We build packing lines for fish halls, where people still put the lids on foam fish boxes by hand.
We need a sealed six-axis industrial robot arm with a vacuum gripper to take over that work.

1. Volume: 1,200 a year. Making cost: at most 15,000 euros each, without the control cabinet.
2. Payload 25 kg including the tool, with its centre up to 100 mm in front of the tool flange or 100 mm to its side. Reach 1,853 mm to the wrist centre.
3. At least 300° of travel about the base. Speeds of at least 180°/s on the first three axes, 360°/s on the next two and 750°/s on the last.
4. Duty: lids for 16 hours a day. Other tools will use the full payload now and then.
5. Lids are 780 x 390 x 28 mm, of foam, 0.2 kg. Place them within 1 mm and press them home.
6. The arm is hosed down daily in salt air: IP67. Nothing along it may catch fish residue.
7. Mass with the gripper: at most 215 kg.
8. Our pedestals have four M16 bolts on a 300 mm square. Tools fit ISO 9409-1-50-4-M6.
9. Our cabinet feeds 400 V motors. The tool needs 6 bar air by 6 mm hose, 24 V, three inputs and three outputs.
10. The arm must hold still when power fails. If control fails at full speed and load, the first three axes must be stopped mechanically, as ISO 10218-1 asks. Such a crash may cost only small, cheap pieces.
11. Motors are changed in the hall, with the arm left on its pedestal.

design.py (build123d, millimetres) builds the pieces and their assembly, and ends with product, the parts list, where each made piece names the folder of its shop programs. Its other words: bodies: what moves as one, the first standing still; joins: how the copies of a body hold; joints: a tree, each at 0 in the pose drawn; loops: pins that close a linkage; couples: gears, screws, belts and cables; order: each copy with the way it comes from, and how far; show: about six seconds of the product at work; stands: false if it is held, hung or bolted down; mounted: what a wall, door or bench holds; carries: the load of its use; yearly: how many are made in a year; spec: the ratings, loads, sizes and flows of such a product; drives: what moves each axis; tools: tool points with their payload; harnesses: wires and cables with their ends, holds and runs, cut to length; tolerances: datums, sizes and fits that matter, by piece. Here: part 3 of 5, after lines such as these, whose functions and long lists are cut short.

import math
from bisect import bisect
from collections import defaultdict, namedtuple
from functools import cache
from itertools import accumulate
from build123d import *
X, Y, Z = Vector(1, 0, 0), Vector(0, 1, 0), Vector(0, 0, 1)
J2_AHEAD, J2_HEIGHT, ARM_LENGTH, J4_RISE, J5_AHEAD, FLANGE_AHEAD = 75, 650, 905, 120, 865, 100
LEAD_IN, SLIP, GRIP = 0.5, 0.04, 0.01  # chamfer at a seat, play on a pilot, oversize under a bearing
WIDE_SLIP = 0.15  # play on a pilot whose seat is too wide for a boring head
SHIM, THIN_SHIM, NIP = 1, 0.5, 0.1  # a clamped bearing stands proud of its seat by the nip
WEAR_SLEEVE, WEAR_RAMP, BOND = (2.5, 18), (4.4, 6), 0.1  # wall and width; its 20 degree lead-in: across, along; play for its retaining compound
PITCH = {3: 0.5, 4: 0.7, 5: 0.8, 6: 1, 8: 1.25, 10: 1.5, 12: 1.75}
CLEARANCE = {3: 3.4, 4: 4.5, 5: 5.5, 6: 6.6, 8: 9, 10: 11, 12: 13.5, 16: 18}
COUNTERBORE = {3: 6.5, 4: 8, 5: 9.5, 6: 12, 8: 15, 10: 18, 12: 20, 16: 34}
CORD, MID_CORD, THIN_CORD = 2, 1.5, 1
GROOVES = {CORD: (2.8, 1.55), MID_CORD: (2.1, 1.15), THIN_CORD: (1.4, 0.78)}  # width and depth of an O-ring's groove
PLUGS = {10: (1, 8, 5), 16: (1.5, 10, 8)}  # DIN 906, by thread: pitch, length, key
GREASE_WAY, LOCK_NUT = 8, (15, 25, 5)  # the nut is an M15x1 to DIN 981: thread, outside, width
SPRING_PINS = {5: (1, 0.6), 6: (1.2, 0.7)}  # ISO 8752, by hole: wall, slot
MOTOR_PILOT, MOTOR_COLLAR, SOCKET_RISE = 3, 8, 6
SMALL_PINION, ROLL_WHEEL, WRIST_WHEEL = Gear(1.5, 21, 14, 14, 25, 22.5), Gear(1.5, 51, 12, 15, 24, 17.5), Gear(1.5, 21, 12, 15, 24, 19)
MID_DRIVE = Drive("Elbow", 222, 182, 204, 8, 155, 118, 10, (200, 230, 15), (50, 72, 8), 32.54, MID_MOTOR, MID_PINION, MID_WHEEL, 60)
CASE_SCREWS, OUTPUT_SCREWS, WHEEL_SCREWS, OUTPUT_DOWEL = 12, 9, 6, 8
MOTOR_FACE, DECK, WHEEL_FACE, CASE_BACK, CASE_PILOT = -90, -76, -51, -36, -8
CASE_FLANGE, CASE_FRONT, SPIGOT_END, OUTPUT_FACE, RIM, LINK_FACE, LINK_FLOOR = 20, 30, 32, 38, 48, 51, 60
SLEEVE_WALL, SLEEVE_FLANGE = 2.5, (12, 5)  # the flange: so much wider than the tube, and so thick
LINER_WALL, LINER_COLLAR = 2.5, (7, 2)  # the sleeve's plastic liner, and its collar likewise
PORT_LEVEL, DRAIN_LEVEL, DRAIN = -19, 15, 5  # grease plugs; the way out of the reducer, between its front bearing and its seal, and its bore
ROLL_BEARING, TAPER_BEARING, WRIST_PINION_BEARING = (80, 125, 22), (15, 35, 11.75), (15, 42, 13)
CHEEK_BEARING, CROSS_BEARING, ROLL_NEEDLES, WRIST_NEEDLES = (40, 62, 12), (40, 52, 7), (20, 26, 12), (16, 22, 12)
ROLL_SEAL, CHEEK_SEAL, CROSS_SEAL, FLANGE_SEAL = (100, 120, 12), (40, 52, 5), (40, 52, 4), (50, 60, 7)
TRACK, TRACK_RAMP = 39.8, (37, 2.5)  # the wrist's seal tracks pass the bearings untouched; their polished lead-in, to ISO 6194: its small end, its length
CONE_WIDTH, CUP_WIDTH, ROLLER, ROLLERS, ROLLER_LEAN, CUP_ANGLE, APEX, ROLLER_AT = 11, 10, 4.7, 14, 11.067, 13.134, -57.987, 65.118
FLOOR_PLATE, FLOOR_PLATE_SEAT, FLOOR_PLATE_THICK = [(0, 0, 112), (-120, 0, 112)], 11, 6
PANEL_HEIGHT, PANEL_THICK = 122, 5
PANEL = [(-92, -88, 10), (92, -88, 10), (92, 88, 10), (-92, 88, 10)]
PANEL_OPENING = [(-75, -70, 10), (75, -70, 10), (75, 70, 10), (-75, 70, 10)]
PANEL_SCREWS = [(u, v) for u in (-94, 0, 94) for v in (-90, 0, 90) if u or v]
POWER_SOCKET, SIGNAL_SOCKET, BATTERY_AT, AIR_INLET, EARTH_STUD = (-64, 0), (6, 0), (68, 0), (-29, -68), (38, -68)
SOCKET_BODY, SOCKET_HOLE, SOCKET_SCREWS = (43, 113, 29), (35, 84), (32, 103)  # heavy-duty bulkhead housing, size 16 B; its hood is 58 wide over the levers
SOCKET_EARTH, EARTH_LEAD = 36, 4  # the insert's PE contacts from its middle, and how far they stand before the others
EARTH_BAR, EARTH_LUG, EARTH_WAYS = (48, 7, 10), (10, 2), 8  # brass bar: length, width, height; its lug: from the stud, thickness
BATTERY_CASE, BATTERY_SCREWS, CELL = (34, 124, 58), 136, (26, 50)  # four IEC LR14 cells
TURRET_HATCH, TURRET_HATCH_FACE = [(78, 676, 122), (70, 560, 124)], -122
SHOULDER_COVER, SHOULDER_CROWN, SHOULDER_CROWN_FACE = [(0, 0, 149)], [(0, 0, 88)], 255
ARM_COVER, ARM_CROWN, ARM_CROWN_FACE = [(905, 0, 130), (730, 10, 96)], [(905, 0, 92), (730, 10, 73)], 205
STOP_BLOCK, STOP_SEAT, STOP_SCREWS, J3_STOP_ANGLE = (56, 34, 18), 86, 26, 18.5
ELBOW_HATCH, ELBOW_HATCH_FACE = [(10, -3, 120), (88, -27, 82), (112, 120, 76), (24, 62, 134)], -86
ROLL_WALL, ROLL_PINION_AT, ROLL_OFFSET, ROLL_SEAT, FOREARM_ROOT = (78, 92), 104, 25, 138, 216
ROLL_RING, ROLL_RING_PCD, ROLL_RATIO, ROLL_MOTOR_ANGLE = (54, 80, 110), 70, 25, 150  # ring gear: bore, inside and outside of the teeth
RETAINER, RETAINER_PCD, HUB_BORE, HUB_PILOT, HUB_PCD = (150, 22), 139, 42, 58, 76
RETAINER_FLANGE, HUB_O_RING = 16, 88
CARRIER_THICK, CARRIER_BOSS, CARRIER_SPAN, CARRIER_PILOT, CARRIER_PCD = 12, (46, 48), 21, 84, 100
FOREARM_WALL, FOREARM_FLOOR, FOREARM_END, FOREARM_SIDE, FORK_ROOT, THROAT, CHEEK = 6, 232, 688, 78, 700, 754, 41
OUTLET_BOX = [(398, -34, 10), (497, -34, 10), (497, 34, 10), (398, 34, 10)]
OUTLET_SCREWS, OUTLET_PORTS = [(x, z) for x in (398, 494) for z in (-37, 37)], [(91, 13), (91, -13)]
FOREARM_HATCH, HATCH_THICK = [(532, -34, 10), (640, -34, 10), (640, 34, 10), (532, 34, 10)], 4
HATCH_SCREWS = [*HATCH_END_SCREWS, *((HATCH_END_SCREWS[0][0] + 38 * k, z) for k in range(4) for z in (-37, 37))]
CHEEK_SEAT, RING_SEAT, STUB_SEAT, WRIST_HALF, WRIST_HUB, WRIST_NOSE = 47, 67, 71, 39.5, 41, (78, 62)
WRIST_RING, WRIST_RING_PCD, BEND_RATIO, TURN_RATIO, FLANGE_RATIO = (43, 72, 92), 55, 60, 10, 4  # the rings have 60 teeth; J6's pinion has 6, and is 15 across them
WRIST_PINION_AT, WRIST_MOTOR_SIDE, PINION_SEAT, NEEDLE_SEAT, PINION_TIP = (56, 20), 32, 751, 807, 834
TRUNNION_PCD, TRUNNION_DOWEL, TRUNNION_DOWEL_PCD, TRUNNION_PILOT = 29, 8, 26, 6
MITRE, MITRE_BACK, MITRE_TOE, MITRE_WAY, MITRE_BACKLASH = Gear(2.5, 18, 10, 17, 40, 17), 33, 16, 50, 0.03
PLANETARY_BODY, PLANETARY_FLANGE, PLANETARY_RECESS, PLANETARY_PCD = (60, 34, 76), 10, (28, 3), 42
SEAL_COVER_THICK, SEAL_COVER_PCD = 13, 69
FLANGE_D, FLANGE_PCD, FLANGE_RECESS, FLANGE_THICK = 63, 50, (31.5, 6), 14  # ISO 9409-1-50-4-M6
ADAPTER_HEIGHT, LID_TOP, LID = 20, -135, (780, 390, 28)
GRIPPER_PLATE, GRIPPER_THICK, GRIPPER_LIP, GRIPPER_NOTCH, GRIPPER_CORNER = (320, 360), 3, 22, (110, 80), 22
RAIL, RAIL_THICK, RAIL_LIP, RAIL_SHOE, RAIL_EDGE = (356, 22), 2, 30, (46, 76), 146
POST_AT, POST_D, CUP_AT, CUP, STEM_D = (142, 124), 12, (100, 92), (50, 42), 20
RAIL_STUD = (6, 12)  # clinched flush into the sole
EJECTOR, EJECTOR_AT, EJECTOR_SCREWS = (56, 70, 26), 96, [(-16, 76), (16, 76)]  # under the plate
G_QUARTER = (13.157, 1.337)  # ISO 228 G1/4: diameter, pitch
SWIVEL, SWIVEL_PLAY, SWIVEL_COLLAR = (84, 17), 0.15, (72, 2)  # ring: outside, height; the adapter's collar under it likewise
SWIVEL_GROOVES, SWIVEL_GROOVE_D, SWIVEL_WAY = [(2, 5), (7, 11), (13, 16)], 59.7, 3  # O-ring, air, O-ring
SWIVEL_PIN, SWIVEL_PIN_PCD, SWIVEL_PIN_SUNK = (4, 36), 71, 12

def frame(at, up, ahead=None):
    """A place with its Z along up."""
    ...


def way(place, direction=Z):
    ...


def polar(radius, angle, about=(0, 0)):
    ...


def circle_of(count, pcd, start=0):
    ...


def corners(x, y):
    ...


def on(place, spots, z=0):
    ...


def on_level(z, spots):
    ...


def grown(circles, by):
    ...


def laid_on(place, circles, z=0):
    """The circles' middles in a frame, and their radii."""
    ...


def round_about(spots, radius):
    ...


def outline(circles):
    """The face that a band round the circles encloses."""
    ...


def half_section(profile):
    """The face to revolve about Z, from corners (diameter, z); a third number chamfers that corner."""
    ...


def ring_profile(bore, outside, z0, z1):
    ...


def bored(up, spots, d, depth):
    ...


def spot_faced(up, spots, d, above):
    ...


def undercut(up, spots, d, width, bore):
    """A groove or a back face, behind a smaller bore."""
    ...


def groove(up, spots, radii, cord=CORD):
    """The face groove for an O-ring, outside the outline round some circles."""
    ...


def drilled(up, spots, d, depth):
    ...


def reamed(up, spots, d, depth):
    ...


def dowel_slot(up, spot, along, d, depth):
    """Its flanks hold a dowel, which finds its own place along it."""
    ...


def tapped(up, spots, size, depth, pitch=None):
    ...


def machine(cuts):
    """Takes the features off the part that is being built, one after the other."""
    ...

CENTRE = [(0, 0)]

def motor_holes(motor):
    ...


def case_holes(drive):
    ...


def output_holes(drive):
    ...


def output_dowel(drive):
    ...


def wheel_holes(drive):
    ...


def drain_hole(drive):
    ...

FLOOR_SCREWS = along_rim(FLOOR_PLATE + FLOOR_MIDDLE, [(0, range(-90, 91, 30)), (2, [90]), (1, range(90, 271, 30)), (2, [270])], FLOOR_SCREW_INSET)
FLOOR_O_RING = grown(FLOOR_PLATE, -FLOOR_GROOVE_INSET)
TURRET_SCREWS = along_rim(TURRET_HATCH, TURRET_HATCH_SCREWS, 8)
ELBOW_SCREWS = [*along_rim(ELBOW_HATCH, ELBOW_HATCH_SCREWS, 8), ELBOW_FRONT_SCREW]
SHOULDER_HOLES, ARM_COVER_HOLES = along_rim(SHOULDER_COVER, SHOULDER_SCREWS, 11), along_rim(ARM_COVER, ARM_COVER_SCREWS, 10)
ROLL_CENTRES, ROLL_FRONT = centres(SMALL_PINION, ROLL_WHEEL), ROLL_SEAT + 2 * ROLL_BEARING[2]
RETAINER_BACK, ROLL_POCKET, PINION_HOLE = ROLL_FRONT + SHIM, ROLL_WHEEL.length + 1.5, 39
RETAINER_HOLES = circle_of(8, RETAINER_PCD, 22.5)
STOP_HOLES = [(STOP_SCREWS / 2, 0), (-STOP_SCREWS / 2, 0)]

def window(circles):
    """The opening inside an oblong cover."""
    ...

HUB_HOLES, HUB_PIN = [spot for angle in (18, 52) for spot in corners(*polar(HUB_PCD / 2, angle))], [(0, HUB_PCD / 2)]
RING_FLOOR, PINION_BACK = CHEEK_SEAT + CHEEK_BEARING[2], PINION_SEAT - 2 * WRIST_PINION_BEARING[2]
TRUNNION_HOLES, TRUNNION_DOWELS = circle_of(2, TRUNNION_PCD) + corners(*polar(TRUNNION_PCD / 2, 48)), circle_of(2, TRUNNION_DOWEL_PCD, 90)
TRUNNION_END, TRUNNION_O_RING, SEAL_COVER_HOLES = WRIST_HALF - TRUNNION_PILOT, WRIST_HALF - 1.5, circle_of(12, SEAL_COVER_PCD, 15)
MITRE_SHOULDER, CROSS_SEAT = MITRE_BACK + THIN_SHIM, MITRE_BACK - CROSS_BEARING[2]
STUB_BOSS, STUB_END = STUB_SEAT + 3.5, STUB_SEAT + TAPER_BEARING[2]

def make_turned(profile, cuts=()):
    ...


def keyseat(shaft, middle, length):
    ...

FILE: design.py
def sleeve_profile(drive):
    tube, end = drive.sleeve_seal[0], MOTOR_FACE - 5
    bore, flange, under = tube - 2 * SLEEVE_WALL, tube + SLEEVE_FLANGE[0], OUTPUT_FACE - SLEEVE_FLANGE[1]
    recess, floor = bore + LINER_COLLAR[0] + 0.2, OUTPUT_FACE - LINER_COLLAR[1]
    return [(bore, end, LEAD_IN), (tube, end, 1), (tube, under), (flange, under), (flange, OUTPUT_FACE, LEAD_IN), (recess, OUTPUT_FACE, 0.3), (recess, floor), (bore, floor)]


def liner_profile(drive):
    """The liner stands out of the sleeve, so that the harness touches no steel; the link traps its collar."""
    tube, end, under = drive.sleeve_seal[0] - 2 * SLEEVE_WALL - 0.1, MOTOR_FACE - 9, OUTPUT_FACE - LINER_COLLAR[1]
    bore, collar = round(tube - 2 * LINER_WALL), tube + LINER_COLLAR[0]
    return [(bore, end, 1.5), (tube, end, LEAD_IN), (tube, under), (collar, under), (collar, OUTPUT_FACE, 0.2), (bore, OUTPUT_FACE, 1.5)]


def make_sleeve(drive):
    return make_turned(sleeve_profile(drive))


HUB_TAIL, HUB_STEP, HUB_END = ROLL_WALL[0] - 2, ROLL_SEAT - 0.7 * SHIM, FOREARM_ROOT + 5
HUB_PROFILE = [(HUB_BORE, HUB_TAIL, LEAD_IN), (MID_DRIVE.sleeve_seal[0], HUB_TAIL, 1.5), (MID_DRIVE.sleeve_seal[0], ROLL_SEAT - 6), (ROLL_RING[0] - SLIP, ROLL_SEAT - 6, LEAD_IN),
               (ROLL_RING[0] - SLIP, HUB_STEP), (ROLL_BEARING[0] + GRIP, HUB_STEP, 0.3), (ROLL_BEARING[0] + GRIP, ROLL_FRONT), (ROLL_SEAL[0], ROLL_FRONT, 2),
               (ROLL_SEAL[0], FOREARM_ROOT, 1.5), (HUB_PILOT - SLIP, FOREARM_ROOT), (HUB_PILOT - SLIP, HUB_END, 1), (HUB_BORE, HUB_END, LEAD_IN)]
ROLL_RING_HOLES, LINER_NECK, LINER_BARB = circle_of(8, ROLL_RING_PCD), 20, HUB_BORE + 0.8
HUB_CUTS = [tapped(Z, on_level(FOREARM_ROOT, HUB_HOLES), 8, 17), reamed(Z, on_level(FOREARM_ROOT, HUB_PIN), 6, 10),
            tapped(-Z, on_level(HUB_STEP, ROLL_RING_HOLES), 5, 12),
            *(undercut(up, [Z * mouth - up * (LINER_NECK - 0.3)], LINER_BARB + 0.4, 5, HUB_BORE) for up, mouth in ((Z, HUB_END), (-Z, HUB_TAIL)))]
LINER_BLANK = [(HUB_BORE - 6, -LINER_NECK - 3.5, 1), (HUB_BORE - 1, -LINER_NECK - 3.5), (LINER_BARB, -LINER_NECK - 1),
               (LINER_BARB, 0), (HUB_BORE + 5, 0), (HUB_BORE + 5, 3, LEAD_IN), (HUB_BORE - 6, 3, 1.5)]
LINER_PROFILE = [*LINER_BLANK[:3], (LINER_BARB, -LINER_NECK), (HUB_BORE, -LINER_NECK), (HUB_BORE, 0), *LINER_BLANK[4:]]

RETAINER_FRONT, RETAINER_HEADS = RETAINER_BACK + RETAINER[1], RETAINER_BACK + RETAINER_FLANGE

RETAINER_PROFILE = [(ROLL_SEAL[1] - 8, RETAINER_BACK, LEAD_IN), (RETAINER[0] - WIDE_SLIP, RETAINER_BACK, 1), (RETAINER[0] - WIDE_SLIP, RETAINER_HEADS, LEAD_IN),
                    (RETAINER_PCD - 10, RETAINER_HEADS), (RETAINER_PCD - 10, RETAINER_FRONT, LEAD_IN), (ROLL_SEAL[1], RETAINER_FRONT, 1),
                    (ROLL_SEAL[1], RETAINER_FRONT - ROLL_SEAL[2]), (ROLL_SEAL[1] - 8, RETAINER_FRONT - ROLL_SEAL[2])]
RETAINER_CUTS = [drilled(Z, on_level(RETAINER_HEADS, RETAINER_HOLES), CLEARANCE[5], RETAINER_FLANGE + 1)]

# The J5 trunnion and the J6 cross shaft end alike: seal track, bearing seat, flange and pilot for the ring gear, stub for the cover's bearing.
JOURNAL, STUB_JOURNAL, RING_WEB, CHEEK_SEAL_AT = CHEEK_BEARING[0] + GRIP, TAPER_BEARING[0] + GRIP, 6, CHEEK + 0.5
RING_PINS, RING_HOLES = circle_of(2, WRIST_RING_PCD), [spot for spot in circle_of(12, WRIST_RING_PCD) if abs(spot[1]) > 1]
RING_PILOT = WRIST_RING[0] - SLIP
RING_END = [(TRACK, CHEEK_SEAT - 0.5), (JOURNAL, CHEEK_SEAT + 0.5), (JOURNAL, RING_FLOOR + SHIM), (WRIST_RING_PCD + 10, RING_FLOOR + SHIM, LEAD_IN), (WRIST_RING_PCD + 10, RING_SEAT, LEAD_IN),
            (RING_PILOT, RING_SEAT), (RING_PILOT, STUB_SEAT - SHIM, LEAD_IN),
            (STUB_JOURNAL, STUB_SEAT - SHIM), (STUB_JOURNAL, STUB_END, LEAD_IN), (0, STUB_END)]
RING_CUTS = [tapped(Z, on_level(RING_SEAT, RING_HOLES), 5, 9), reamed(Z, on_level(RING_SEAT, RING_PINS), 6, 8)]
TRUNNION_HEADS = TRUNNION_END + 28.5
TRUNNION_PROFILE = [(0, TRUNNION_END), (TRACK_RAMP[0], TRUNNION_END), (TRACK, TRUNNION_END + TRACK_RAMP[1]), *RING_END]
TRUNNION_CUTS = [*RING_CUTS, bored(Z, on_level(STUB_SEAT - SHIM, TRUNNION_HOLES), 10.5, STUB_SEAT - SHIM - TRUNNION_HEADS),
                 drilled(-Z, on_level(TRUNNION_END, TRUNNION_HOLES), CLEARANCE[6], TRUNNION_HEADS - TRUNNION_END + 0.5), reamed(-Z, on_level(TRUNNION_END, TRUNNION_DOWELS), TRUNNION_DOWEL, 10)]
MITRE_KEY, MITRE_SHAFT_END = (MITRE_BACK - 8, 16), MITRE_TOE + 0.3
MITRE_SHAFT = [(0, MITRE_SHAFT_END), (MITRE.bore, MITRE_SHAFT_END, 0.3), (MITRE.bore, MITRE_SHOULDER)]
CROSS_SHAFT_PROFILE = [*MITRE_SHAFT, (TRACK_RAMP[0], MITRE_SHOULDER), (TRACK, MITRE_SHOULDER + TRACK_RAMP[1]), *RING_END]
CROSS_SHAFT_CUTS = [*RING_CUTS, tapped(-Z, [Z * MITRE_SHAFT_END], 6, 12), keyseat(MITRE.bore, *MITRE_KEY)]

# The shim on this spacer is chosen to preload the J4 pinion's two taper roller bearings.
SPACER_END = CARRIER_SPAN + TAPER_BEARING[2] - CONE_WIDTH - THIN_SHIM
SPACER_PROFILE = [(TAPER_BEARING[0] + wall, z, 0.3) for wall, z in ((0.1, CONE_WIDTH), (6, CONE_WIDTH), (6, SPACER_END), (0.1, SPACER_END))]

SEAL_COVER_BACK = WRIST_NOSE[1] + PLANETARY_FLANGE
SEAL_COVER_FRONT, SEAL_COVER_GLAND = SEAL_COVER_BACK + SEAL_COVER_THICK, (PLANETARY_BODY[0] + 2 * GROOVES[THIN_CORD][0], SEAL_COVER_BACK + GROOVES[THIN_CORD][1])
SEAL_STOP = ring_profile(FLANGE_SEAL[1], FLANGE_SEAL[1] - 4, SEAL_COVER_FRONT - FLANGE_SEAL[2], PLANETARY_BODY[2] + 0.5)
SEAL_COVER_PROFILE = [*SEAL_STOP, (FLANGE_SEAL[1], SEAL_COVER_GLAND[1]), SEAL_COVER_GLAND, (SEAL_COVER_GLAND[0], SEAL_COVER_BACK), (WRIST_NOSE[0], SEAL_COVER_BACK, LEAD_IN),
                      (WRIST_NOSE[0], SEAL_COVER_FRONT, LEAD_IN), (FLANGE_SEAL[1], SEAL_COVER_FRONT, LEAD_IN)]
SEAL_COVER_HEADS, SWIVEL_PINS = SEAL_COVER_FRONT - 5, circle_of(2, SWIVEL_PIN_PCD, 90)
SEAL_COVER_CUTS = [bored(Z, on_level(SEAL_COVER_FRONT, SEAL_COVER_HOLES), 6, SEAL_COVER_FRONT - SEAL_COVER_HEADS),
                   drilled(Z, on_level(SEAL_COVER_HEADS, SEAL_COVER_HOLES), CLEARANCE[3], SEAL_COVER_HEADS - SEAL_COVER_BACK + 1),
                   drilled(Z, on_level(SEAL_COVER_FRONT, SWIVEL_PINS), SWIVEL_PIN[0] + 0.1, 8)]

FLANGE_BACK, FLANGE_FLOOR = FLANGE_AHEAD - FLANGE_THICK, FLANGE_AHEAD - FLANGE_RECESS[1]
FLANGE_HOLES, FLANGE_DOWEL = circle_of(4, FLANGE_PCD, 45), [(FLANGE_PCD / 2, 0)]
PLANETARY_HOLES, PLANETARY_DOWELS = circle_of(8, PLANETARY_PCD, 22.5), circle_of(2, PLANETARY_PCD, 90)
FLANGE_SPIGOT = (PLANETARY_RECESS[0] - SLIP, FLANGE_BACK - PLANETARY_RECESS[1] + 0.5)
FLANGE_PROFILE = [(0, FLANGE_SPIGOT[1]), (*FLANGE_SPIGOT, LEAD_IN), (FLANGE_SPIGOT[0], FLANGE_BACK), (FLANGE_D, FLANGE_BACK, LEAD_IN), (FLANGE_D, FLANGE_AHEAD, 1),
                  (FLANGE_RECESS[0], FLANGE_AHEAD, LEAD_IN), (FLANGE_RECESS[0], FLANGE_FLOOR), (0, FLANGE_FLOOR)]
FLANGE_CUTS = [tapped(Z, on_level(FLANGE_AHEAD, FLANGE_HOLES), 6, FLANGE_THICK + 2), reamed(Z, on_level(FLANGE_AHEAD, FLANGE_DOWEL), 6, 8),
               bored(Z, on_level(FLANGE_AHEAD, PLANETARY_HOLES), 7.5, FLANGE_RECESS[1]), drilled(Z, on_level(FLANGE_FLOOR, PLANETARY_HOLES), CLEARANCE[4], 9),
               reamed(-Z, on_level(FLANGE_BACK, PLANETARY_DOWELS), 5, 6.5)]

ADAPTER_END = FLANGE_AHEAD + ADAPTER_HEIGHT
ADAPTER_NECKS = [(SWIVEL_GROOVE_D, FLANGE_AHEAD + start, FLANGE_AHEAD + finish) for start, finish in SWIVEL_GROOVES]
SWIVEL_END, SWIVEL_LEVEL = ADAPTER_END - SWIVEL_COLLAR[1], sum(ADAPTER_NECKS[1][1:]) / 2
ADAPTER_BLANK = [(0, FLANGE_FLOOR + 1), (FLANGE_RECESS[0] - SLIP, FLANGE_FLOOR + 1, 1), (FLANGE_RECESS[0] - SLIP, FLANGE_AHEAD), (FLANGE_D, FLANGE_AHEAD, LEAD_IN),
                 (FLANGE_D, SWIVEL_END), (SWIVEL_COLLAR[0], SWIVEL_END), (SWIVEL_COLLAR[0], ADAPTER_END, LEAD_IN), (0, ADAPTER_END)]
ADAPTER_PROFILE = [*ADAPTER_BLANK[:4], *(corner for d, start, finish in ADAPTER_NECKS for corner in ring_profile(FLANGE_D, d, start, finish)), *ADAPTER_BLANK[4:]]
ADAPTER_CUTS = [drilled(-Z, on_level(FLANGE_AHEAD, FLANGE_HOLES), CLEARANCE[6], ADAPTER_HEIGHT + 1), dowel_slot(-Z, *on_level(FLANGE_AHEAD, FLANGE_DOWEL), X, 6, 8.5),
                tapped(Z, [Z * ADAPTER_END], 5, ADAPTER_END - SWIVEL_LEVEL), drilled(Y, [Vector(0, SWIVEL_GROOVE_D / 2, SWIVEL_LEVEL)], SWIVEL_WAY, SWIVEL_GROOVE_D / 2 - 1.2)]
SWIVEL_START, SWIVEL_MOUTH = SWIVEL_END - SWIVEL[1], Vector(SWIVEL[0] / 2 - 1, 0, SWIVEL_LEVEL)
SWIVEL_PROFILE = [(*corner, LEAD_IN) for corner in ring_profile(FLANGE_D + SWIVEL_PLAY, SWIVEL[0], SWIVEL_START, SWIVEL_END - SWIVEL_PLAY)]
SWIVEL_CUTS = [reamed(-Z, on_level(SWIVEL_START, SWIVEL_PINS), SWIVEL_PIN[0], SWIVEL_PIN_SUNK), spot_faced(X, [SWIVEL_MOUTH], 11, 2),
               tapped(X, [SWIVEL_MOUTH], 5, 5.5), drilled(X, [SWIVEL_MOUTH], SWIVEL_WAY, 11)]

PLATE_UNDER, RAIL_UNDER = -ADAPTER_HEIGHT - GRIPPER_THICK, LID_TOP + 4
POST_LENGTH, STEM_LENGTH, STEM_PORT = PLATE_UNDER - RAIL_UNDER - RAIL_THICK, PLATE_UNDER - LID_TOP - CUP[1], 40
POST_PROFILE = [(0, 0), (POST_D, 0, LEAD_IN), (POST_D, POST_LENGTH, LEAD_IN), (0, POST_LENGTH)]
POST_CUTS = [tapped(Z, [Z * POST_LENGTH], 6, 12), tapped(-Z, [Z * 0], 6, 12)]
STEM_PROFILE = [(0, 0), (STEM_D, 0, LEAD_IN), (STEM_D, STEM_LENGTH, LEAD_IN), (0, STEM_LENGTH)]
STEM_MOUTH = Vector(STEM_D / 2 - 2, 0, STEM_PORT)
STEM_CUTS = [tapped(Z, [Z * STEM_LENGTH], 6, 12), tapped(-Z, [Z * 0], G_QUARTER[0], 11, G_QUARTER[1]), drilled(-Z, [Z * 0], 5, STEM_PORT + 4),
             spot_faced(X, [STEM_MOUTH], 11, 2), tapped(X, [STEM_MOUTH], 5, 5.5)]

STOP_CUTS = [bored(Z, on_level(STOP_BLOCK[2], STOP_HOLES), COUNTERBORE[8], 8), drilled(Z, on_level(STOP_BLOCK[2] - 8, STOP_HOLES), CLEARANCE[8], STOP_BLOCK[2] - 7),
             reamed(-Z, [Z * 0], 8, 10)]
STOP_OUTLINE = round_about(corners(STOP_BLOCK[0] / 2 - 6, STOP_BLOCK[1] / 2 - 6), 6)


def make_stop_block():
    with BuildPart() as block:
        extrude(outline(STOP_OUTLINE), STOP_BLOCK[2], Z)
        machine(STOP_CUTS)
    return block.part



Flat = namedtuple("Flat", "rim windows holes screw")
PANEL_WINDOWS = [round_about([(u + a, v + b) for a, b in corners(SOCKET_HOLE[0] / 2 - 3, SOCKET_HOLE[1] / 2 - 3)], 3) for u, v in (POWER_SOCKET, SIGNAL_SOCKET)]
SOCKET_HOLES, BATTERY_HOLES = corners(SOCKET_SCREWS[0] / 2, SOCKET_SCREWS[1] / 2), circle_of(2, BATTERY_SCREWS, 90)
PANEL_THREADS = [*(s for at in (POWER_SOCKET, SIGNAL_SOCKET) for s in on(Pos(at), SOCKET_HOLES, PANEL_THICK)), *on(Pos(BATTERY_AT), BATTERY_HOLES, PANEL_THICK)]
PANEL_CUTS = [tapped(Z, PANEL_THREADS, 4, 8), tapped(Z, on_level(PANEL_THICK, [EARTH_STUD]), 6, 8), tapped(Z, on_level(PANEL_THICK, [AIR_INLET]), 12, 8, 1)]
PANEL_FLAT = Flat(PANEL, [*PANEL_WINDOWS, [(*BATTERY_AT, 10)]], PANEL_SCREWS, 5)
FLOOR_FLAT = Flat(FLOOR_PLATE, [], FLOOR_SCREWS, 5)
FLOOR_CUTS = [groove(Z, *laid_on(Location(), FLOOR_O_RING, FLOOR_PLATE_THICK))]
HATCH_FLAT = Flat(FOREARM_HATCH, [], HATCH_SCREWS, 4)
GASKETS = {"Panel gasket": PANEL_FLAT._replace(windows=[PANEL_OPENING]),
           "Turret gasket": Flat(TURRET_HATCH, [grown(TURRET_HATCH, -16)], TURRET_SCREWS, 6),
           "Shoulder gasket": Flat(SHOULDER_COVER, [grown(SHOULDER_COVER, -19)], SHOULDER_HOLES, 6),
           "Arm gasket": Flat(ARM_COVER, [grown(ARM_COVER, -18)], ARM_COVER_HOLES, 6),
           "Elbow gasket": Flat(ELBOW_HATCH, [grown(ELBOW_HATCH, -16)], ELBOW_SCREWS, 6),
           "Outlet gasket": Flat(OUTLET_BOX, [window(OUTLET_BOX)], OUTLET_SCREWS, 4),
           "Hatch gasket": HATCH_FLAT._replace(windows=[window(FOREARM_HATCH)])}


def make_flat(flat, thickness, cuts=()):
    with BuildPart() as plate:
        with BuildSketch():
            add(outline(flat.rim))
            for opening in flat.windows:
                add(outline(opening), mode=Mode.SUBTRACT)
            with Locations(*flat.holes):
                Circle(CLEARANCE[flat.screw] / 2, mode=Mode.SUBTRACT)
        extrude(amount=thickness)
        machine(cuts)
    return plate.part


def lip_section(thickness, height):
    """A flange bent up by 90 degrees round a radius of one thickness, from the origin."""
    with BuildSketch() as lip:
        with Locations((0, 2 * thickness)):
            Circle(2 * thickness)
            Circle(thickness, mode=Mode.SUBTRACT)
        Rectangle(2 * thickness, 2 * thickness, align=Align.MIN, mode=Mode.INTERSECT)
        with Locations((thickness, 2 * thickness)):
            Rectangle(thickness, height - 2 * thickness, align=Align.MIN)
    return lip.sketch


PLATE_BEND, PLATE_LIP_HALF = GRIPPER_PLATE[0] / 2 - 2 * GRIPPER_THICK, GRIPPER_PLATE[1] / 2 - GRIPPER_CORNER


def gripper_deck():
    """The gripper plate between its two bends."""
    with BuildSketch() as deck:
        Rectangle(2 * PLATE_BEND, GRIPPER_PLATE[1])
        chamfer(deck.vertices(), GRIPPER_CORNER)
        with GridLocations(0, GRIPPER_PLATE[1], 1, 2):
            RectangleRounded(GRIPPER_NOTCH[0], 2 * GRIPPER_NOTCH[1], 30, mode=Mode.SUBTRACT)
        with Locations(*FLANGE_HOLES, *corners(*POST_AT), *corners(*CUP_AT)):
            Circle(CLEARANCE[6] / 2, mode=Mode.SUBTRACT)
        Circle(7, mode=Mode.SUBTRACT)  # for the adapter's air fitting
        with Locations(*EJECTOR_SCREWS):
            Circle(CLEARANCE[4] / 2, mode=Mode.SUBTRACT)
    return deck.sketch


def make_gripper_plate():
    with BuildPart() as plate:
        extrude(gripper_deck(), GRIPPER_THICK)
        for turn in (0, 180):
            extrude(Rot(0, 0, turn) * Pos(PLATE_BEND, 0, 0) * (Plane.XZ * lip_section(GRIPPER_THICK, GRIPPER_LIP)), PLATE_LIP_HALF, both=True)
    return plate.part


RAIL_BEND = RAIL_EDGE - 2 * RAIL_THICK


def rail_sole():
    """The press rail up to its bend: a strip with a shoe at each end."""
    with BuildSketch() as sole:
        with Locations((0, RAIL_BEND)):
            Rectangle(RAIL[0], RAIL_SHOE[1], align=(Align.CENTER, Align.MAX))
        with Locations((0, RAIL_EDGE - RAIL[1])):
            Rectangle(RAIL[0] - 2 * RAIL_SHOE[0], RAIL_SHOE[1], align=(Align.CENTER, Align.MAX), mode=Mode.SUBTRACT)
        fillet(sole.vertices().filter_by(lambda v: v.Y < RAIL_BEND - 1), 6)
        with Locations(*corners(*POST_AT)[:2]):
            Circle(RAIL_STUD[0] / 2, mode=Mode.SUBTRACT)
    return sole.sketch


def make_press_rail():
    with BuildPart() as rail:
        extrude(rail_sole(), RAIL_THICK)
        extrude(Pos(0, RAIL_BEND, 0) * (Plane.YZ * lip_section(RAIL_THICK, RAIL_LIP)), RAIL[0] / 2, both=True)
    return rail.part


# ---------------------------------------------------------------- bought units

def plain_holes(spots, d, z0, z1):
    return bored(Z, on_level(max(z0, z1), spots), d, abs(z1 - z0))


def threads(spots, size, z0, z1, male=False, pitch=None):
    return [{"male": male, "d": size, "pitch": pitch or PITCH[size], "from": [u, v, z0], "to": [u, v, z1]} for u, v in spots]


def o_ring_groove(pilot):
    width, depth = GROOVES[CORD]
    return half_section(ring_profile(pilot + 1.2, pilot + 1.2 + 2 * width, -depth, depth))


def motor_body(motor):
    return RegularPolygon(motor.square / 2 - 1.5, 8, major_radius=False, rotation=22.5, mode=Mode.PRIVATE)


def motor_sockets(motor):
    """Mouths of the power and encoder sockets, on the brake's back at both sides of the encoder."""
    return on_level(-motor.stator - motor.brake - SOCKET_RISE, circle_of(2, (motor.cap_d + motor.square) / 2 - 1.5, 90))


def tie_bridge(motor):
    """The top of the bridge for a cable tie, on the brake's side."""
    return Vector(-motor.square / 2 - 1.5, 0, -motor.stator - motor.brake / 2)


def make_motor_stator(motor):
    octagon = motor_body(motor)
    with BuildPart() as stator:
        with BuildSketch():
            Rectangle(motor.square, motor.square)
            Circle(motor.corner / 2, mode=Mode.INTERSECT)
            with Locations(*motor_holes(motor)):
                Circle(CLEARANCE[motor.screw] / 2, mode=Mode.SUBTRACT)
        extrude(amount=-motor.flange)
        extrude(octagon, -motor.stator)
        revolve(half_section([(0, 0), (motor.pilot - SLIP, 0), (motor.pilot - SLIP, MOTOR_PILOT, LEAD_IN), (0, MOTOR_PILOT)]), Axis.Z)
        revolve(o_ring_groove(motor.pilot), Axis.Z, mode=Mode.SUBTRACT)
        machine([plain_holes(CENTRE, motor.shaft + 6.06, MOTOR_PILOT, -motor.stator), plain_holes(CENTRE, motor.rotor + 1, -15.9, -motor.stator)])
    return stator.part


def motor_key(motor):
    return (MOTOR_COLLAR + motor.reach) / 2, motor.key


def make_motor_rotor(motor):
    tail, disc = -motor.stator - motor.brake - 5, motor.cap_d - 12
    return make_turned([(0, tail - 1), (disc, tail - 1), (disc, tail), (motor.shaft - 4, tail), (motor.shaft - 4, 0.1 - motor.stator), (motor.rotor, 0.1 - motor.stator),
                        (motor.rotor, -16), (motor.shaft + 6, -16), (motor.shaft + 6, MOTOR_COLLAR), (motor.shaft, MOTOR_COLLAR), (motor.shaft, motor.reach, LEAD_IN), (0, motor.reach)],
                       [keyseat(motor.shaft, *motor_key(motor)), plain_holes(CENTRE, motor.end_screw, motor.reach, motor.reach - 2.5 * motor.end_screw)])


def make_motor_brake(motor):
    octagon = motor_body(motor)
    with BuildPart() as brake:
        extrude(Pos(0, 0, -motor.stator) * octagon, -motor.brake)
        chamfer(brake.edges().filter_by(Plane.XY), 0.8)
        machine([plain_holes(CENTRE, motor.shaft - 3.94, -motor.stator, -motor.stator - motor.brake)])
        with Locations(*motor_sockets(motor)):
            Box(motor.square / 6, motor.square / 6, SOCKET_RISE, align=(Align.CENTER, Align.CENTER, Align.MIN))
        with Locations(tie_bridge(motor) + X * 3):
            Box(3, 10, 5, align=(Align.MAX, Align.CENTER, Align.CENTER))
            Box(1.6, 5.5, 5, align=(Align.MAX, Align.CENTER, Align.CENTER), mode=Mode.SUBTRACT)
    return brake.part


def make_encoder_cap(motor):
    foot = -motor.stator - motor.brake
    return make_turned([(0, foot - motor.cap), (motor.cap_d, foot - motor.cap, 3), (motor.cap_d, foot), (motor.cap_d - 5, foot), (motor.cap_d - 5, foot - 9.6),
                        (motor.cap_d - 9, foot - 9.6), (motor.cap_d - 9, foot - motor.cap + 3), (0, foot - motor.cap + 3)])


def make_encoder_board(motor):
    with BuildPart() as board:
        with Locations((0, 0, -motor.stator - motor.brake - 9.6)):
            Cylinder(motor.cap_d / 2 - 2.5, 1.6, align=(Align.CENTER, Align.CENTER, Align.MIN))
            with GridLocations(motor.cap_d / 3.5, 0, 2, 1):
                Box(motor.cap_d / 5, motor.cap_d / 5, 1.5, align=(Align.CENTER, Align.CENTER, Align.MAX))
    return board.part


def inner_seal(drive):
    return drive.carrier, drive.carrier + 20, 10


def make_reducer_case(drive):
    bore, (_, recess, width) = drive.carrier + 0.04, inner_seal(drive)
    with BuildPart() as case:
        revolve(half_section([(bore, CASE_BACK), (drive.pilot - 10, CASE_BACK, 1), (drive.pilot - 10, CASE_PILOT), (drive.pilot - WIDE_SLIP, CASE_PILOT, 1), (drive.pilot - WIDE_SLIP, 0),
                              (drive.flange, 0, 1), (drive.flange, CASE_FLANGE, LEAD_IN), (drive.pilot, CASE_FLANGE), (drive.pilot, CASE_FRONT, LEAD_IN), (recess, CASE_FRONT),
                              (recess, CASE_FRONT - width), (bore, CASE_FRONT - width), (bore, 10.05), (bore + 8, 10.05), (bore + 8, -0.05), (bore, -0.05)]), Axis.Z)
        revolve(o_ring_groove(drive.pilot), Axis.Z, mode=Mode.SUBTRACT)
        machine([plain_holes(case_holes(drive), CLEARANCE[drive.case_screw], 0, CASE_FLANGE), plain_holes(drain_hole(drive), DRAIN + 1 + 2 * CORD, 0, GROOVES[CORD][1]),
                 plain_holes(drain_hole(drive), DRAIN, 0, DRAIN_LEVEL + DRAIN / 2),
                 bored(Vector(polar(1, drive.outlet)), on_level(DRAIN_LEVEL, drain_hole(drive)), DRAIN - 0.5, (drive.case_pcd - drive.carrier) / 2 + 1)])
    return case.part


def make_reducer_carrier(drive):
    outside, tube, recess = drive.carrier - SLIP, drive.sleeve_seal[0] + SLIP, drive.sleeve_seal[0] + SLEEVE_FLANGE[0] + 0.2
    bore, under, (width, depth) = drive.wheel.bore + 0.04, OUTPUT_FACE - SLEEVE_FLANGE[1], GROOVES[CORD]
    return make_turned([(bore, CASE_BACK), (outside, CASE_BACK), (outside, 0), (outside + 8, 0), (outside + 8, 10), (outside, 10), (outside, CASE_FRONT + 1),
                        (drive.carrier - WIDE_SLIP, CASE_FRONT + 1), (drive.carrier - WIDE_SLIP, OUTPUT_FACE, 1),
                        (recess, OUTPUT_FACE), (recess, under), (tube + 2 * width, under), (tube + 2 * width, under - depth), (tube, under - depth, 0.3),
                        (tube, 10.05), (bore + 6, 10.05), (bore + 6, -0.05), (bore, -0.05)],
                       [plain_holes(output_holes(drive), drive.out_screw, OUTPUT_FACE, OUTPUT_FACE - 22), plain_holes(output_dowel(drive), OUTPUT_DOWEL, OUTPUT_FACE, OUTPUT_FACE - 10)])


def make_reducer_input(drive):
    bore, tube, flange = drive.sleeve_seal[0] + 2, drive.wheel.bore - 0.02, drive.wheel.bore + 28
    return make_turned([(bore, WHEEL_FACE - 7), (tube, WHEEL_FACE - 7, LEAD_IN), (tube, WHEEL_FACE), (flange, WHEEL_FACE), (flange, WHEEL_FACE + 12), (tube, WHEEL_FACE + 12),
                        (tube, 0), (tube + 6, 0), (tube + 6, 10), (bore, 10)], [plain_holes(wheel_holes(drive), 5, WHEEL_FACE, WHEEL_FACE + 12)])


def planetary_output(play):
    """The outside of the planet carrier, with the race of its crossed rollers."""
    d, (_, back, _) = FLANGE_SEAL[0] + play, PLANETARY_BODY
    return [(d, back + 12 - play), (d, WRIST_NOSE[1] - play), (d + 5, WRIST_NOSE[1] - play), (d + 5, SEAL_COVER_BACK + play), (d, SEAL_COVER_BACK + play)]


def planetary_input(play):
    """The sun's shaft, with the race of its paired bearings."""
    d, (_, back, _) = MITRE.bore + 7 + play, PLANETARY_BODY
    return [(d, back + 3 - play), (d + 6, back + 3 - play), (d + 6, back + 9 + play), (d, back + 9 + play)]


def make_planetary_case():
    (d, back, front), (flange, seat_level), hole = PLANETARY_BODY, WRIST_NOSE, planetary_input(SLIP)[0][0]
    return make_turned([(d - SLIP, back, 1), (hole, back), *planetary_input(SLIP), (hole, back + 12 - SLIP), *planetary_output(SLIP), (FLANGE_SEAL[0] + SLIP, front),
                        (d - SLIP, front, LEAD_IN), (d - SLIP, SEAL_COVER_BACK), (flange, SEAL_COVER_BACK, LEAD_IN), (flange, seat_level, LEAD_IN), (d - SLIP, seat_level)],
                       [plain_holes(SEAL_COVER_HOLES, CLEARANCE[3], seat_level, SEAL_COVER_BACK)])


def make_planetary_carrier():
    (recess, depth), back = PLANETARY_RECESS, planetary_output(0)[0][1]
    return make_turned([(0, back + 14), (12, back + 14), (12, back), *planetary_output(0), (FLANGE_SEAL[0], FLANGE_BACK, 1), (recess, FLANGE_BACK, LEAD_IN),
                        (recess, FLANGE_BACK - depth), (0, FLANGE_BACK - depth)],
                       [plain_holes(PLANETARY_HOLES, 4, FLANGE_BACK, FLANGE_BACK - 10), plain_holes(PLANETARY_DOWELS, 5, FLANGE_BACK, FLANGE_BACK - 6)])


def make_planetary_input():
    shaft, sun = planetary_input(0)[0][0], planetary_output(0)[0][1] - 0.5
    return make_turned([*MITRE_SHAFT, (shaft, MITRE_SHOULDER), *planetary_input(0), (shaft, sun), (11, sun), (11, sun + 14), (0, sun + 14)],
                       [keyseat(MITRE.bore, *MITRE_KEY), plain_holes(CENTRE, 6, MITRE_SHAFT_END, MITRE_SHAFT_END + 12)])


ROLL_RING_WEB, ROLL_NUT_AT, WRIST_NUT_AT, NUT_THREAD = 10, CARRIER_SPAN + TAPER_BEARING[2], PINION_BACK - WRIST_WHEEL.length, LOCK_NUT[2] + 0.5
ROLL_KEY, WRIST_KEY = (-ROLL_WHEEL.length / 2, 16), (PINION_BACK - WRIST_WHEEL.length / 2, 16)


def make_roll_ring_gear():
    (bore, inside, outside), teeth = ROLL_RING, ROLL_PINION_AT + 9.3
    return make_turned([(bore, ROLL_SEAT - ROLL_RING_WEB), (inside, ROLL_SEAT - ROLL_RING_WEB), (inside, teeth - 1), (outside, teeth), (outside, ROLL_SEAT - 2),
                        (outside - 16, ROLL_SEAT - 2), (outside - 16, ROLL_SEAT - SHIM), (bore, ROLL_SEAT - SHIM, LEAD_IN)],
                       [plain_holes(ROLL_RING_HOLES, CLEARANCE[5], ROLL_SEAT, ROLL_SEAT - ROLL_RING_WEB)])


def make_roll_pinion():
    tip, collar, end, journal = ELBOW_HATCH_FACE + 31, -ROLL_WHEEL.length - SHIM, ROLL_NUT_AT + NUT_THREAD, ROLL_NEEDLES[0]
    return make_turned([(0, tip), (15, tip, 1), (18, tip + 19), (18, tip + 21), (journal, tip + 23), (journal, collar), (ROLL_WHEEL.bore, collar),
                        (ROLL_WHEEL.bore, end, 0.3), (0, end)], [keyseat(ROLL_WHEEL.bore, *ROLL_KEY)])


def make_wrist_ring_gear():
    (bore, inside, outside), teeth = WRIST_RING, WRIST_PINION_AT[0] + 8.2
    return make_turned([(bore, RING_SEAT, LEAD_IN), (inside, RING_SEAT), (inside, teeth - 0.8), (outside, teeth), (outside, RING_SEAT + RING_WEB, 1), (bore, RING_SEAT + RING_WEB)],
                       [plain_holes(RING_HOLES, CLEARANCE[5], RING_SEAT, RING_SEAT + RING_WEB), plain_holes(RING_PINS, 6, RING_SEAT, RING_SEAT + RING_WEB)])


def make_wrist_hypoid_pinion():
    end, journal, collar = WRIST_NUT_AT - NUT_THREAD, WRIST_PINION_BEARING[0] + GRIP, PINION_SEAT + SHIM
    return make_turned([(0, end), (WRIST_WHEEL.bore, end, 0.3), (WRIST_WHEEL.bore, PINION_BACK - 1), (journal, PINION_BACK), (journal, collar), (20, collar), (20, collar + 5),
                        (WRIST_NEEDLES[0], collar + 9), (WRIST_NEEDLES[0], PINION_TIP - 16), (15, PINION_TIP - 14), (15, PINION_TIP - 11), (13, PINION_TIP, 1), (0, PINION_TIP)],
                       [keyseat(WRIST_WHEEL.bore, *WRIST_KEY)])


def make_bearing_ring(size, inner):
    bore, outside, width = size
    land, shoulder = bore + 0.3 * (outside - bore), bore + 0.7 * (outside - bore)
    race = land - 0.1 * (outside - bore)
    if inner:
        return make_turned([(bore, 0, 0.3), (land, 0), (land, 0.3 * width), (race, 0.3 * width), (race, 0.7 * width), (land, 0.7 * width), (land, width), (bore, width, 0.3)])
    half = [(outside, 0, 0.3), (shoulder, 0), (shoulder, 0.5), (land + 0.06, 0.5), (land + 0.06, 0.3 * width + 0.03), (race + 0.06, 0.3 * width + 0.03)]
    return make_turned(half + [(c[0], width - c[1], *c[2:]) for c in half[::-1]])


def raceway(z, angle):
    return 2 * (z - APEX) * math.tan(math.radians(angle))


def make_taper_cup():
    """Its back lies on z = 0."""
    outside = TAPER_BEARING[1]
    return make_turned([(outside, 0, 0.4), (outside, CUP_WIDTH), *((raceway(z, CUP_ANGLE) + 0.08, z) for z in (CUP_WIDTH, 0))])


def make_taper_cone():
    """The inner ring, with rollers and cage."""
    (bore, outside, width), length, taper = TAPER_BEARING, 0.68 * CONE_WIDTH, math.tan(math.radians(CUP_ANGLE - ROLLER_LEAN))
    (small, low), (large, high) = ((raceway(z, 2 * ROLLER_LEAN - CUP_ANGLE) + 0.1, z) for z in (width - 0.87 * CONE_WIDTH, width - 0.19 * CONE_WIDTH))
    cage = [((bore + outside) / 2 + 0.4 * ROLLER + 2 * z * math.tan(math.radians(ROLLER_LEAN)), (low + high) / 2 + z) for z in (-0.41 * CONE_WIDTH, 0.41 * CONE_WIDTH)]
    with BuildPart() as cone:
        revolve(half_section(cage + [(d - 0.24 * ROLLER, z) for d, z in cage[::-1]]), Axis.Z)
        with PolarLocations(0, ROLLERS), Locations(Pos(0, 0, APEX) * Rot(0, ROLLER_LEAN, 0) * Pos(0, 0, ROLLER_AT)):
            Cone((ROLLER_AT - length / 2) * taper, (ROLLER_AT + length / 2) * taper, length)
        revolve(half_section([(bore, width - CONE_WIDTH), (small + 0.24 * ROLLER, width - CONE_WIDTH), (small + 0.24 * ROLLER, low), (small, low), (large, high),
                              (large + 0.7 * ROLLER, high), (large + 0.7 * ROLLER, width), (bore, width, 0.4)]), Axis.Z)
    return cone.part


def make_needle_bearing(size):
    """A drawn cup is oversize until it is pressed in."""
    bore, outside, width = size
    return make_turned(ring_profile(bore + SLIP, outside + SLIP, 0, width))

def make_shaft_seal(size, track=None):
    """The air side lies on z = 0, and the lip is drawn as it sits on the shaft."""
    shaft, outside, width = track or size[0], *size[1:]
    shape = [(0.93, 0), (1, 0.1), (1, 0.9), (0.93, 1), (0.72, 1), (0.72, 0.28), (0.35, 0.28), (0.35, 0.92), (0.2, 0.92), (0, 0.72), (0.18, 0.28), (0.18, 0)]
    return make_turned([(shaft + a * (outside - shaft), b * width) for a, b in shape])


def make_o_ring(bore, cord):
    with BuildPart() as ring:
        Torus((bore + cord) / 2, cord / 2)
    return ring.part


def make_laid_o_ring(circles, cord=MID_CORD):
    """A round O-ring, as it lies in the groove round an outline."""
    path = outline(grown(circles, GROOVES[cord][0] / 2)).outer_wire()
    with BuildPart() as ring:
        with BuildSketch(Plane(path @ 0, x_dir=Z, z_dir=path % 0)):
            Circle(cord / 2)
        sweep(path=path)
    return ring.part


def make_ring(bore, outside, thickness):
    return make_turned(ring_profile(bore, outside, 0, thickness))


def make_shim(bore, outside, thickness):
    return make_ring(bore + 0.1, outside - 0.1, thickness)


def make_wear_sleeve(track):
    bore, width = track - 2 * WEAR_SLEEVE[0], WEAR_SLEEVE[1]
    return make_turned([(bore, 0), (track - WEAR_RAMP[0], 0), (track, WEAR_RAMP[1]), (track, width), (bore, width, LEAD_IN)])


def make_key(width, length):
    with BuildPart() as key:
        with BuildSketch(Plane.YZ):
            SlotOverall(length, width, rotation=90)
        extrude(amount=width)
    return key.part


def make_lock_nut():
    thread, outside, width = LOCK_NUT
    with BuildPart() as nut:
        revolve(half_section([(thread, 0), (outside, 0, 2), (outside, width, LEAD_IN), (thread, width)]), Axis.Z)
        with PolarLocations(outside / 2, 4):
            Box(4, 4, 3 * width, mode=Mode.SUBTRACT)
    return nut.part


CAP_HEADS = {3: (5.5, 2.5), 4: (7, 3), 5: (8.5, 4), 6: (10, 5), 8: (13, 6), 10: (16, 8), 12: (18, 10)}  # ISO 4762: diameter, key
BUTTON_HEADS = {4: (7.6, 2.2, 2.5), 5: (9.5, 2.75, 3), 6: (10.5, 3.3, 4), 8: (14, 4.4, 5)}  # ISO 7380: diameter, height, key


def make_socket_screw(profile, key, depth):
    with BuildPart() as screw:
        revolve(half_section(profile), Axis.Z)
        with BuildSketch(Plane.XY.offset(profile[-1][1])):
            RegularPolygon(key / 2, 6, major_radius=False)
        extrude(amount=-depth, mode=Mode.SUBTRACT)
    return screw.part


def make_cap_screw(size, length):
    head, key = CAP_HEADS[size]
    return make_socket_screw([(0, -length), (size, -length, size / 10), (size, 0), (head, 0), (head, size, size / 10), (0, size)], key, 0.55 * size)


def make_button_screw(size, length):
    head, height, key = BUTTON_HEADS[size]
    return make_socket_screw([(0, -length), (size, -length, size / 10), (size, 0), (head, 0), (head, 0.2 * height), (0.8 * head, 0.68 * height), (0.48 * head, height), (0, height)], key, 0.65 * height)


def make_plug(size):
    _, length, key = PLUGS[size]
    return make_socket_screw([(0, -length), (size, -length, LEAD_IN), (size, 0, LEAD_IN), (0, 0)], key, length / 2)


def make_stud():
    d, length = RAIL_STUD
    return make_turned([(0, 0), (d, 0), (d, length, d / 10), (0, length)])


END_WASHERS = {5: (18, 1.5, 12, "Button screw"), 6: (22, 2, 12, "Button screw"), 8: (28, 3, 20, "Screw")}  # by thread: diameter, thickness, length and kind of its screw


def make_end_washer(size):
    return make_ring(CLEARANCE[size], *END_WASHERS[size][:2])


def make_rod(d, length):
    return make_turned([(0, 0), (d, 0, LEAD_IN), (d, length, LEAD_IN), (0, length)])


def make_dowel(d, length):
    """An m6 pin, for H7 holes."""
    return make_rod(d + GRIP, length)


def make_spring_pin(d, length):
    """As it sits in its hole."""
    wall, slot = SPRING_PINS[d]
    with BuildPart() as pin:
        revolve(half_section([(d - 2 * wall, 0), (d, 0, LEAD_IN), (d, length, LEAD_IN), (d - 2 * wall, length)]), Axis.Z)
        Box(slot, d, length, align=(Align.CENTER, Align.MAX, Align.MIN), mode=Mode.SUBTRACT)
    return pin.part


def make_end_cap():
    d = TAPER_BEARING[1]
    return make_turned([(d - 4, -7), (d, -7, LEAD_IN), (d, 0, LEAD_IN), (0, 0), (0, -2), (d - 4, -2)])


def make_hexagon_piece(profile, across_flats, height):
    """A turned piece with a hexagon from z = 0 up."""
    with BuildPart() as piece:
        with BuildSketch():
            RegularPolygon(across_flats / 2, 6, major_radius=False)
            Circle(across_flats / 2 - 1, mode=Mode.SUBTRACT)
        extrude(amount=height)
        revolve(half_section(profile), Axis.Z)
    return piece.part


def make_pillar(length):
    return make_hexagon_piece([(0, -7), (6, -7, LEAD_IN), (6, 0), (9, 0), (9, length), (6, length), (6, length - 11), (0, length - 11)], 10, length)


def make_nut():
    return make_hexagon_piece(ring_profile(6, 9, 0, 5.2), 10, 5.2)


FITTING_LENGTH, UNION = 18, (18, 14)  # the union: length inside and outside


def make_fitting():
    return make_hexagon_piece([(2.5, -4), (5, -4), (5, 0), (8, 0), (8, 5), (10, 6), (10, FITTING_LENGTH), (6, FITTING_LENGTH), (6, 7), (2.5, 7)], 8.5, 5)


def make_bulkhead(bore):
    return make_hexagon_piece([(bore, -UNION[0]), (12, -UNION[0], LEAD_IN), (12, 0), (13, 0), (13, 5), (12, 5), (12, UNION[1], 1), (bore, UNION[1])], 14, 5)


CLAMP_BAND, CLAMP_TAB, CLAMP_WIDTH = 2, 2, 15


def clamp_centre(bore):
    return Vector(0, bore / 2 + 10, bore / 2 + CLAMP_BAND)


def make_clamp(bore):
    centre = clamp_centre(bore)
    with BuildPart() as clamp:
        with BuildSketch(Plane.YZ):
            with Locations((-8, 0)):
                Rectangle(centre.Y + 8, CLAMP_TAB, align=Align.MIN)
            with Locations((centre.Y, centre.Z)):
                Circle(bore / 2 + CLAMP_BAND)
                Circle(bore / 2, mode=Mode.SUBTRACT)
        extrude(amount=CLAMP_WIDTH / 2, both=True)
        machine([plain_holes(CENTRE, CLEARANCE[6], 0, CLAMP_TAB)])
    return clamp.part


SOCKET_FLANGE, SOCKET_INSERT, LID_THREAD = 5, 10, 13


def make_bulkhead_socket():
    width, length, height = SOCKET_BODY
    with BuildPart() as socket:
        for size, z in (((width, length), SOCKET_FLANGE), ((SOCKET_HOLE[0] + 2, SOCKET_HOLE[1] + 8), height), ((SOCKET_HOLE[0] - 1, SOCKET_HOLE[1] - 1), -SOCKET_INSERT)):
            with BuildSketch():
                RectangleRounded(*size, 4)
            extrude(amount=z)
        with BuildSketch(Plane.XY.offset(height)):
            RectangleRounded(SOCKET_HOLE[0] - 4, SOCKET_HOLE[1], 2)
            with GridLocations(7, 6, 4, 10):
                Circle(0.8, mode=Mode.SUBTRACT)
        extrude(amount=-12, mode=Mode.SUBTRACT)
        with Locations([(u, v, height - 12) for u, v in circle_of(2, 2 * SOCKET_EARTH, 90)]):
            Box(10, 2, 12 + EARTH_LEAD, align=(Align.CENTER, Align.CENTER, Align.MIN))
        with Locations((0, -25, height / 2), (0, 25, height / 2)):
            Cylinder(3, width + 2, rotation=(0, 90, 0))
        machine([plain_holes(SOCKET_HOLES, CLEARANCE[4], 0, SOCKET_FLANGE)])
    return socket.part


EARTH_TERMINALS = [(-EARTH_LUG[0] - (k + 0.5) * EARTH_BAR[0] / EARTH_WAYS, 0) for k in range(EARTH_WAYS)]


def make_earth_bar():
    with BuildPart() as bar:
        with Locations((-EARTH_LUG[0], 0, 0)):
            Box(*EARTH_BAR, align=(Align.MAX, Align.CENTER, Align.MIN))
        extrude(outline([(0, 0, 6), (-EARTH_LUG[0] - 3, 0, 3)]), EARTH_LUG[1], Z)
        with Locations([frame((u, v, EARTH_BAR[2] / 2), Y) for u, v in EARTH_TERMINALS]):
            Cylinder(2.5, EARTH_BAR[1], align=(Align.CENTER, Align.CENTER, Align.MIN))
        machine([plain_holes(CENTRE, CLEARANCE[6], 0, EARTH_LUG[1]), plain_holes(EARTH_TERMINALS, 4.2, 1, EARTH_BAR[2])])
    return bar.part


CELLS, CELL_FLOOR = [(0, v) for v in (-45, -17, 17, 45)], BATTERY_CASE[2] - CELL[1]


def make_battery_case():
    with BuildPart() as case:
        with BuildSketch():
            RectangleRounded(*BATTERY_CASE[:2], 12)
        extrude(amount=BATTERY_CASE[2])
        with BuildSketch():
            SlotCenterToCenter(BATTERY_SCREWS, 12, rotation=90)
        extrude(amount=SOCKET_FLANGE)
        Box(12, 8, SOCKET_INSERT, align=(Align.CENTER, Align.CENTER, Align.MAX))
        machine([plain_holes(CELLS, CELL[0] + 0.4, CELL_FLOOR, BATTERY_CASE[2]), plain_holes(BATTERY_HOLES, CLEARANCE[4], 0, SOCKET_FLANGE),
                 plain_holes(CENTRE, 4, BATTERY_CASE[2], BATTERY_CASE[2] - LID_THREAD)])
    return case.part


def make_battery_lid():
    with BuildPart() as lid:
        with BuildSketch():
            RectangleRounded(*BATTERY_CASE[:2], 12)
            Circle(CLEARANCE[4] / 2, mode=Mode.SUBTRACT)
        extrude(amount=SOCKET_FLANGE)
        fillet(lid.faces().sort_by(Axis.Z)[-1].outer_wire().edges(), 2)
    return lid.part


def make_suction_cup():
    """A bellows cup with its G1/4 nipple toward -Z."""
    d, height = CUP
    return make_hexagon_piece([(5, -9), (G_QUARTER[0], -9, LEAD_IN), (G_QUARTER[0], 0), (16, 0), (16, 6), (26, 6), (28, 12), (d, 20), (d, 23), (32, 31), (d, height - 1), (d, height),
                               (d - 4, height), (26, 31), (d - 5, 21.5), (22, 13), (5, 13)], 17, 6)


EJECTOR_PORTS = [Vector(x, EJECTOR_AT - EJECTOR[1] / 2 - 5, -EJECTOR[2] / 2) for x in (19.5, -19.5, -6.5, 6.5)]
EJECTOR_INLET, SILENCER = Vector(0, EJECTOR_AT + 12, -EJECTOR[2] - 5), (-14, EJECTOR_AT + EJECTOR[1] / 2, -EJECTOR[2] / 2)


def make_ejector():
    with BuildPart() as ejector:
        with Locations((0, EJECTOR_AT, 0)):
            Box(*EJECTOR, align=(Align.CENTER, Align.CENTER, Align.MAX))
        fillet(ejector.edges().filter_by(Axis.Y), 3)
        with Locations([frame(port, Y) for port in (*EJECTOR_PORTS, EJECTOR_INLET)]):
            Cylinder(5.5, 22, align=(Align.CENTER, Align.CENTER, Align.MIN))
        with Locations(frame(SILENCER, Y)):
            Cylinder(8, 24, align=(Align.CENTER, Align.CENTER, Align.MIN))
        machine([bored(-Y, [*EJECTOR_PORTS, EJECTOR_INLET], 6, 12), plain_holes(EJECTOR_SCREWS, 4, 0, -8)])
    return ejector.part


def make_box_lid():
    with BuildPart() as lid:
        with BuildSketch():
            RectangleRounded(*LID[:2], 45)
        extrude(amount=-LID[2])
        fillet(lid.faces().sort_by(Axis.Z)[-1].edges(), 8)
    return lid.part


# ---------------------------------------------------------------- pieces

# The 42CrMo4 is bought quenched and tempered to 30 HRC. The foundry solution treats and ages the A356 to T6, as part of its casting step
YELLOW, GREY, GEAR_STEEL, CAST = "#f2c318 paint", "dark grey paint", "case-hardening steel 16MnCr5", "aluminium A356"
MADE = {(CAST, GREY): ["Base"],
        (CAST, YELLOW): ["Turntable", "Turret", "Turret cover", "Upper arm", "Shoulder cover", "Arm cover", "Elbow housing", "Elbow cover",
                         "Forearm", "Outlet box", "Wrist fork", "Cheek cover", "Wrist body"],
        (CAST, "aluminium"): ["Roll carrier"],
        (GEAR_STEEL, "ground steel"): ["Main pinion", "Main wheel", "Elbow pinion", "Elbow wheel", "Wrist pinion", "Roll wheel", "Wrist wheel"],
        ("alloy steel 42CrMo4", "nickel"): ["Roll hub", "Trunnion", "Cross shaft", "Tool flange", "Stop bush"],
        ("alloy steel 42CrMo4", "steel"): ["Bearing keeper"],
        ("steel C45", "steel"): ["Main sleeve", "Elbow sleeve", "Carrier spacer"],
        ("steel C45", YELLOW): ["Stop block", "Stop bracket"],
        ("structural steel S355", YELLOW): ["Stop buffer", "Elbow buffer"],
        ("structural steel S355", "zinc steel"): ["Stop pin"],
        ("aluminium 6061-T6", YELLOW): ["Motor plate"],
        ("aluminium 6061-T6", "black anodised aluminium"): ["Seal cover", "Bearing retainer", "Tool adapter", "Cup stem"],
        ("aluminium 5052-H32", GREY): ["Floor plate", "Connector panel"],
        ("aluminium 5052-H32", YELLOW): ["Forearm hatch"],
        ("stainless steel 304", "stainless steel"): ["Gripper plate", "Press rail", "Rail post", "Swivel ring"],
        ("acetal (POM)", "white plastic"): ["Hub liner", "Main liner", "Elbow liner"],
        ("foam", "black rubber"): list(GASKETS)}
PIECES = {name: {"folder": name.lower().replace(" ", "_"), "material": material, "finish": finish} for (material, finish), names in MADE.items() for name in names}
PLACES, BODIES = defaultdict(list), defaultdict(list, base=[])
ORDER, JOINS, JOINTS, COUPLES, DRIVES, MOTORS = [], [], [], [], [], {}


def bought(name, sold_as, material=None, finish=None, grams=None, **more):
    PIECES[name] = {key: value for key, value in dict(bought=sold_as, material=material, finish=finish, grams=grams, **more).items() if value}
    return name


def copy(piece, body, place, pressed_into=None):
    """Places one more copy of a piece, and gives its name."""
    PLACES[piece].append(place)
    name = f"{piece}-{len(PLACES[piece])}"
    BODIES[body].append(name)
    if pressed_into:
        JOINS.append([name, pressed_into, "press"])
    return name


def put(copies, source=None, travel=60):
    return {"put": [copies] if isinstance(copies, str) else list(copies), **({"from": list(source), "travel": travel} if source is not None else {})}


def fit(piece, body, place, side=Z, travel=60, pressed_into=None):
    """The step that brings one copy in, from a side of its own frame."""
    return put(copy(piece, body, place, pressed_into), way(place, side), travel)


def led(name, *moves):
    """The step for a copy that comes round corners; the moves lead from its place outward."""
    return {"put": [name], "path": [list(move) for move in moves]}


def group(name, *steps):
    ORDER.append({"group": name, "steps": list(steps)})
    return "@" + name


SCREW_KINDS = {"Screw": "ISO4762", "Button screw": "ISO7380"}
OVER = Rot(180, 0, 0)


def screws(size, length, body, place, spots, z=0, side=Z, kind="Screw"):
    piece = bought(f"{kind} M{size}x{length}", f"{SCREW_KINDS[kind]} M{size}x{length}", finish="stainless steel" if body == "tool" else "blackened steel")
    return put([copy(piece, body, place * frame((u, v, z), side)) for u, v in spots], way(place, side), length + 5)


# Dowels (m6) and shaft seals are oversize; they are drawn as they sit
def dowels(d, length, body, place, spots, z, into, side=Z):
    piece = bought(f"Dowel {d}x{length}", f"hardened dowel pin {d} m6 x {length}, ISO 8734", "steel", "ground steel")
    return put([copy(piece, body, place * Pos(u, v, z), into) for u, v in spots], way(place, side), length + 5)
